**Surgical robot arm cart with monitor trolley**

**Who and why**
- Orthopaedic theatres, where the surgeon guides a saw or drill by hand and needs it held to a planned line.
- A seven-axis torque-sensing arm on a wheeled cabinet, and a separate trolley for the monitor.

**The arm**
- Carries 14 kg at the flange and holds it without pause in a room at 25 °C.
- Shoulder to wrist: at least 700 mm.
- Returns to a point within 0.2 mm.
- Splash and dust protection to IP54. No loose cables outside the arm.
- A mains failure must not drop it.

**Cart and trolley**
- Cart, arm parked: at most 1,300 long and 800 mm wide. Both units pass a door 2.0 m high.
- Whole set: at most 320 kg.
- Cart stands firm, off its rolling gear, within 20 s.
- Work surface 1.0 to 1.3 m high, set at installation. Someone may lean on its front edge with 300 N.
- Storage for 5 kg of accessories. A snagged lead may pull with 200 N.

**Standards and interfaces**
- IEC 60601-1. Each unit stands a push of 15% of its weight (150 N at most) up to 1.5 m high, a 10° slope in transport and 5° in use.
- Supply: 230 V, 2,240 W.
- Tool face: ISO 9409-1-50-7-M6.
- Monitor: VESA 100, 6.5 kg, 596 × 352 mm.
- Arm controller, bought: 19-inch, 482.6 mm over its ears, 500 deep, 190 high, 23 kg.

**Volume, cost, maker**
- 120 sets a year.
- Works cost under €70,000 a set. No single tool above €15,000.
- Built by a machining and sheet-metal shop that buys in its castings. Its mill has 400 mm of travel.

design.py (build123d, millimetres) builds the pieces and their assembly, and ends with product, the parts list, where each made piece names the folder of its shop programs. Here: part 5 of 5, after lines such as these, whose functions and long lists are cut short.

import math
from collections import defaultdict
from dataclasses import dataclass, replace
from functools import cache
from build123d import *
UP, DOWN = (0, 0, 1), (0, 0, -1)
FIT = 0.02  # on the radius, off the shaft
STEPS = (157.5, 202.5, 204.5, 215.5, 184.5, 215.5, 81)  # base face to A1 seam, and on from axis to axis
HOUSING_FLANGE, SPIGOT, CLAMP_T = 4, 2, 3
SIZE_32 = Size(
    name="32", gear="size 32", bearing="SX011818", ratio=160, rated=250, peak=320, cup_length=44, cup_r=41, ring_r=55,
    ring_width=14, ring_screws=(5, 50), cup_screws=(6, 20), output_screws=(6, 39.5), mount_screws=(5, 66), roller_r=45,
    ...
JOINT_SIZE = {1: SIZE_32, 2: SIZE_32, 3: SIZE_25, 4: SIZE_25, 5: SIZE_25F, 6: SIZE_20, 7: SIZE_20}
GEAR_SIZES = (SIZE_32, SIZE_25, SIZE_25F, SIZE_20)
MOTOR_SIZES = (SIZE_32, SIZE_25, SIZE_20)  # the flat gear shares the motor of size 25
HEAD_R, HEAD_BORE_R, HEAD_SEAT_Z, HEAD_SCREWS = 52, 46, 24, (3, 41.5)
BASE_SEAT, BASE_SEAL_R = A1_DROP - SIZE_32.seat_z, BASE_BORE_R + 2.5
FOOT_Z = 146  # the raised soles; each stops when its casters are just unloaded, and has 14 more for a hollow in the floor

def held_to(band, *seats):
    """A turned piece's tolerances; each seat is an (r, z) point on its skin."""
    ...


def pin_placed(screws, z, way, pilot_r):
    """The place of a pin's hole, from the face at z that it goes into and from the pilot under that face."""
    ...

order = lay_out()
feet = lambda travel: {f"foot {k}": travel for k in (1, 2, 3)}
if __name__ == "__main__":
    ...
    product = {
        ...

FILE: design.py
        # The seats that centre a gear's three parts on each other
        "tolerances": {
            f"Gear housing {s.name}": held_to("H7", (s.ring_r, s.ring_z), (s.race_r, s.roller_z + 2)) for s in GEAR_SIZES
        } | {f"Motor housing {s.name}": held_to("h7", (s.ring_r - FIT, SPIGOT / 2)) for s in MOTOR_SIZES} | {
            # The clocking pins that have a hole from a jig
            "Arm base": pin_placed(SIZE_32.mount_screws, STEPS[0] - BASE_SEAT, DOWN, SIZE_32.body_r),
            "Tool flange": pin_placed(HEAD_SCREWS, HEAD_SEAT_Z, UP, HEAD_BORE_R),
            # Each hub is reamed for its fitted screws inside its own link, and the pair is marked
            "together": [["Link 3", "Output hub 25"], ["Link 5", "Output hub 25F"]],
        },
        "order": order,
        "show": [
            {"move": feet(FOOT_Z), "seconds": 1},
            {"move": {"A1": 55, "A2": -25, "A3": 30, "A4": 20, "A5": -30, "A6": -20, "A7": 90}, "seconds": 1.5},
            {"move": {"A1": 20, "A2": 12, "A3": -25, "A4": 5, "A5": 45, "A6": 15, "A7": -90}, "seconds": 1.5},
            {"move": {"A2": 20, "A4": -10, "A6": 22}, "seconds": 0.8},
            {"move": {f"A{n}": 0 for n in JOINT_SIZE}, "seconds": 1.2},
        ],
        # The mass is an estimate: 32.3 kg of arm, 183 kg of cabinet and 31 kg of trolley.
        "spec": {
            "grams": 246000, "volts": 230, "watts": 2240,
            "mates": [["Tool flange-1", "PCD 50"], ["Monitor bracket-1", "VESA 100"]]
        },
    }
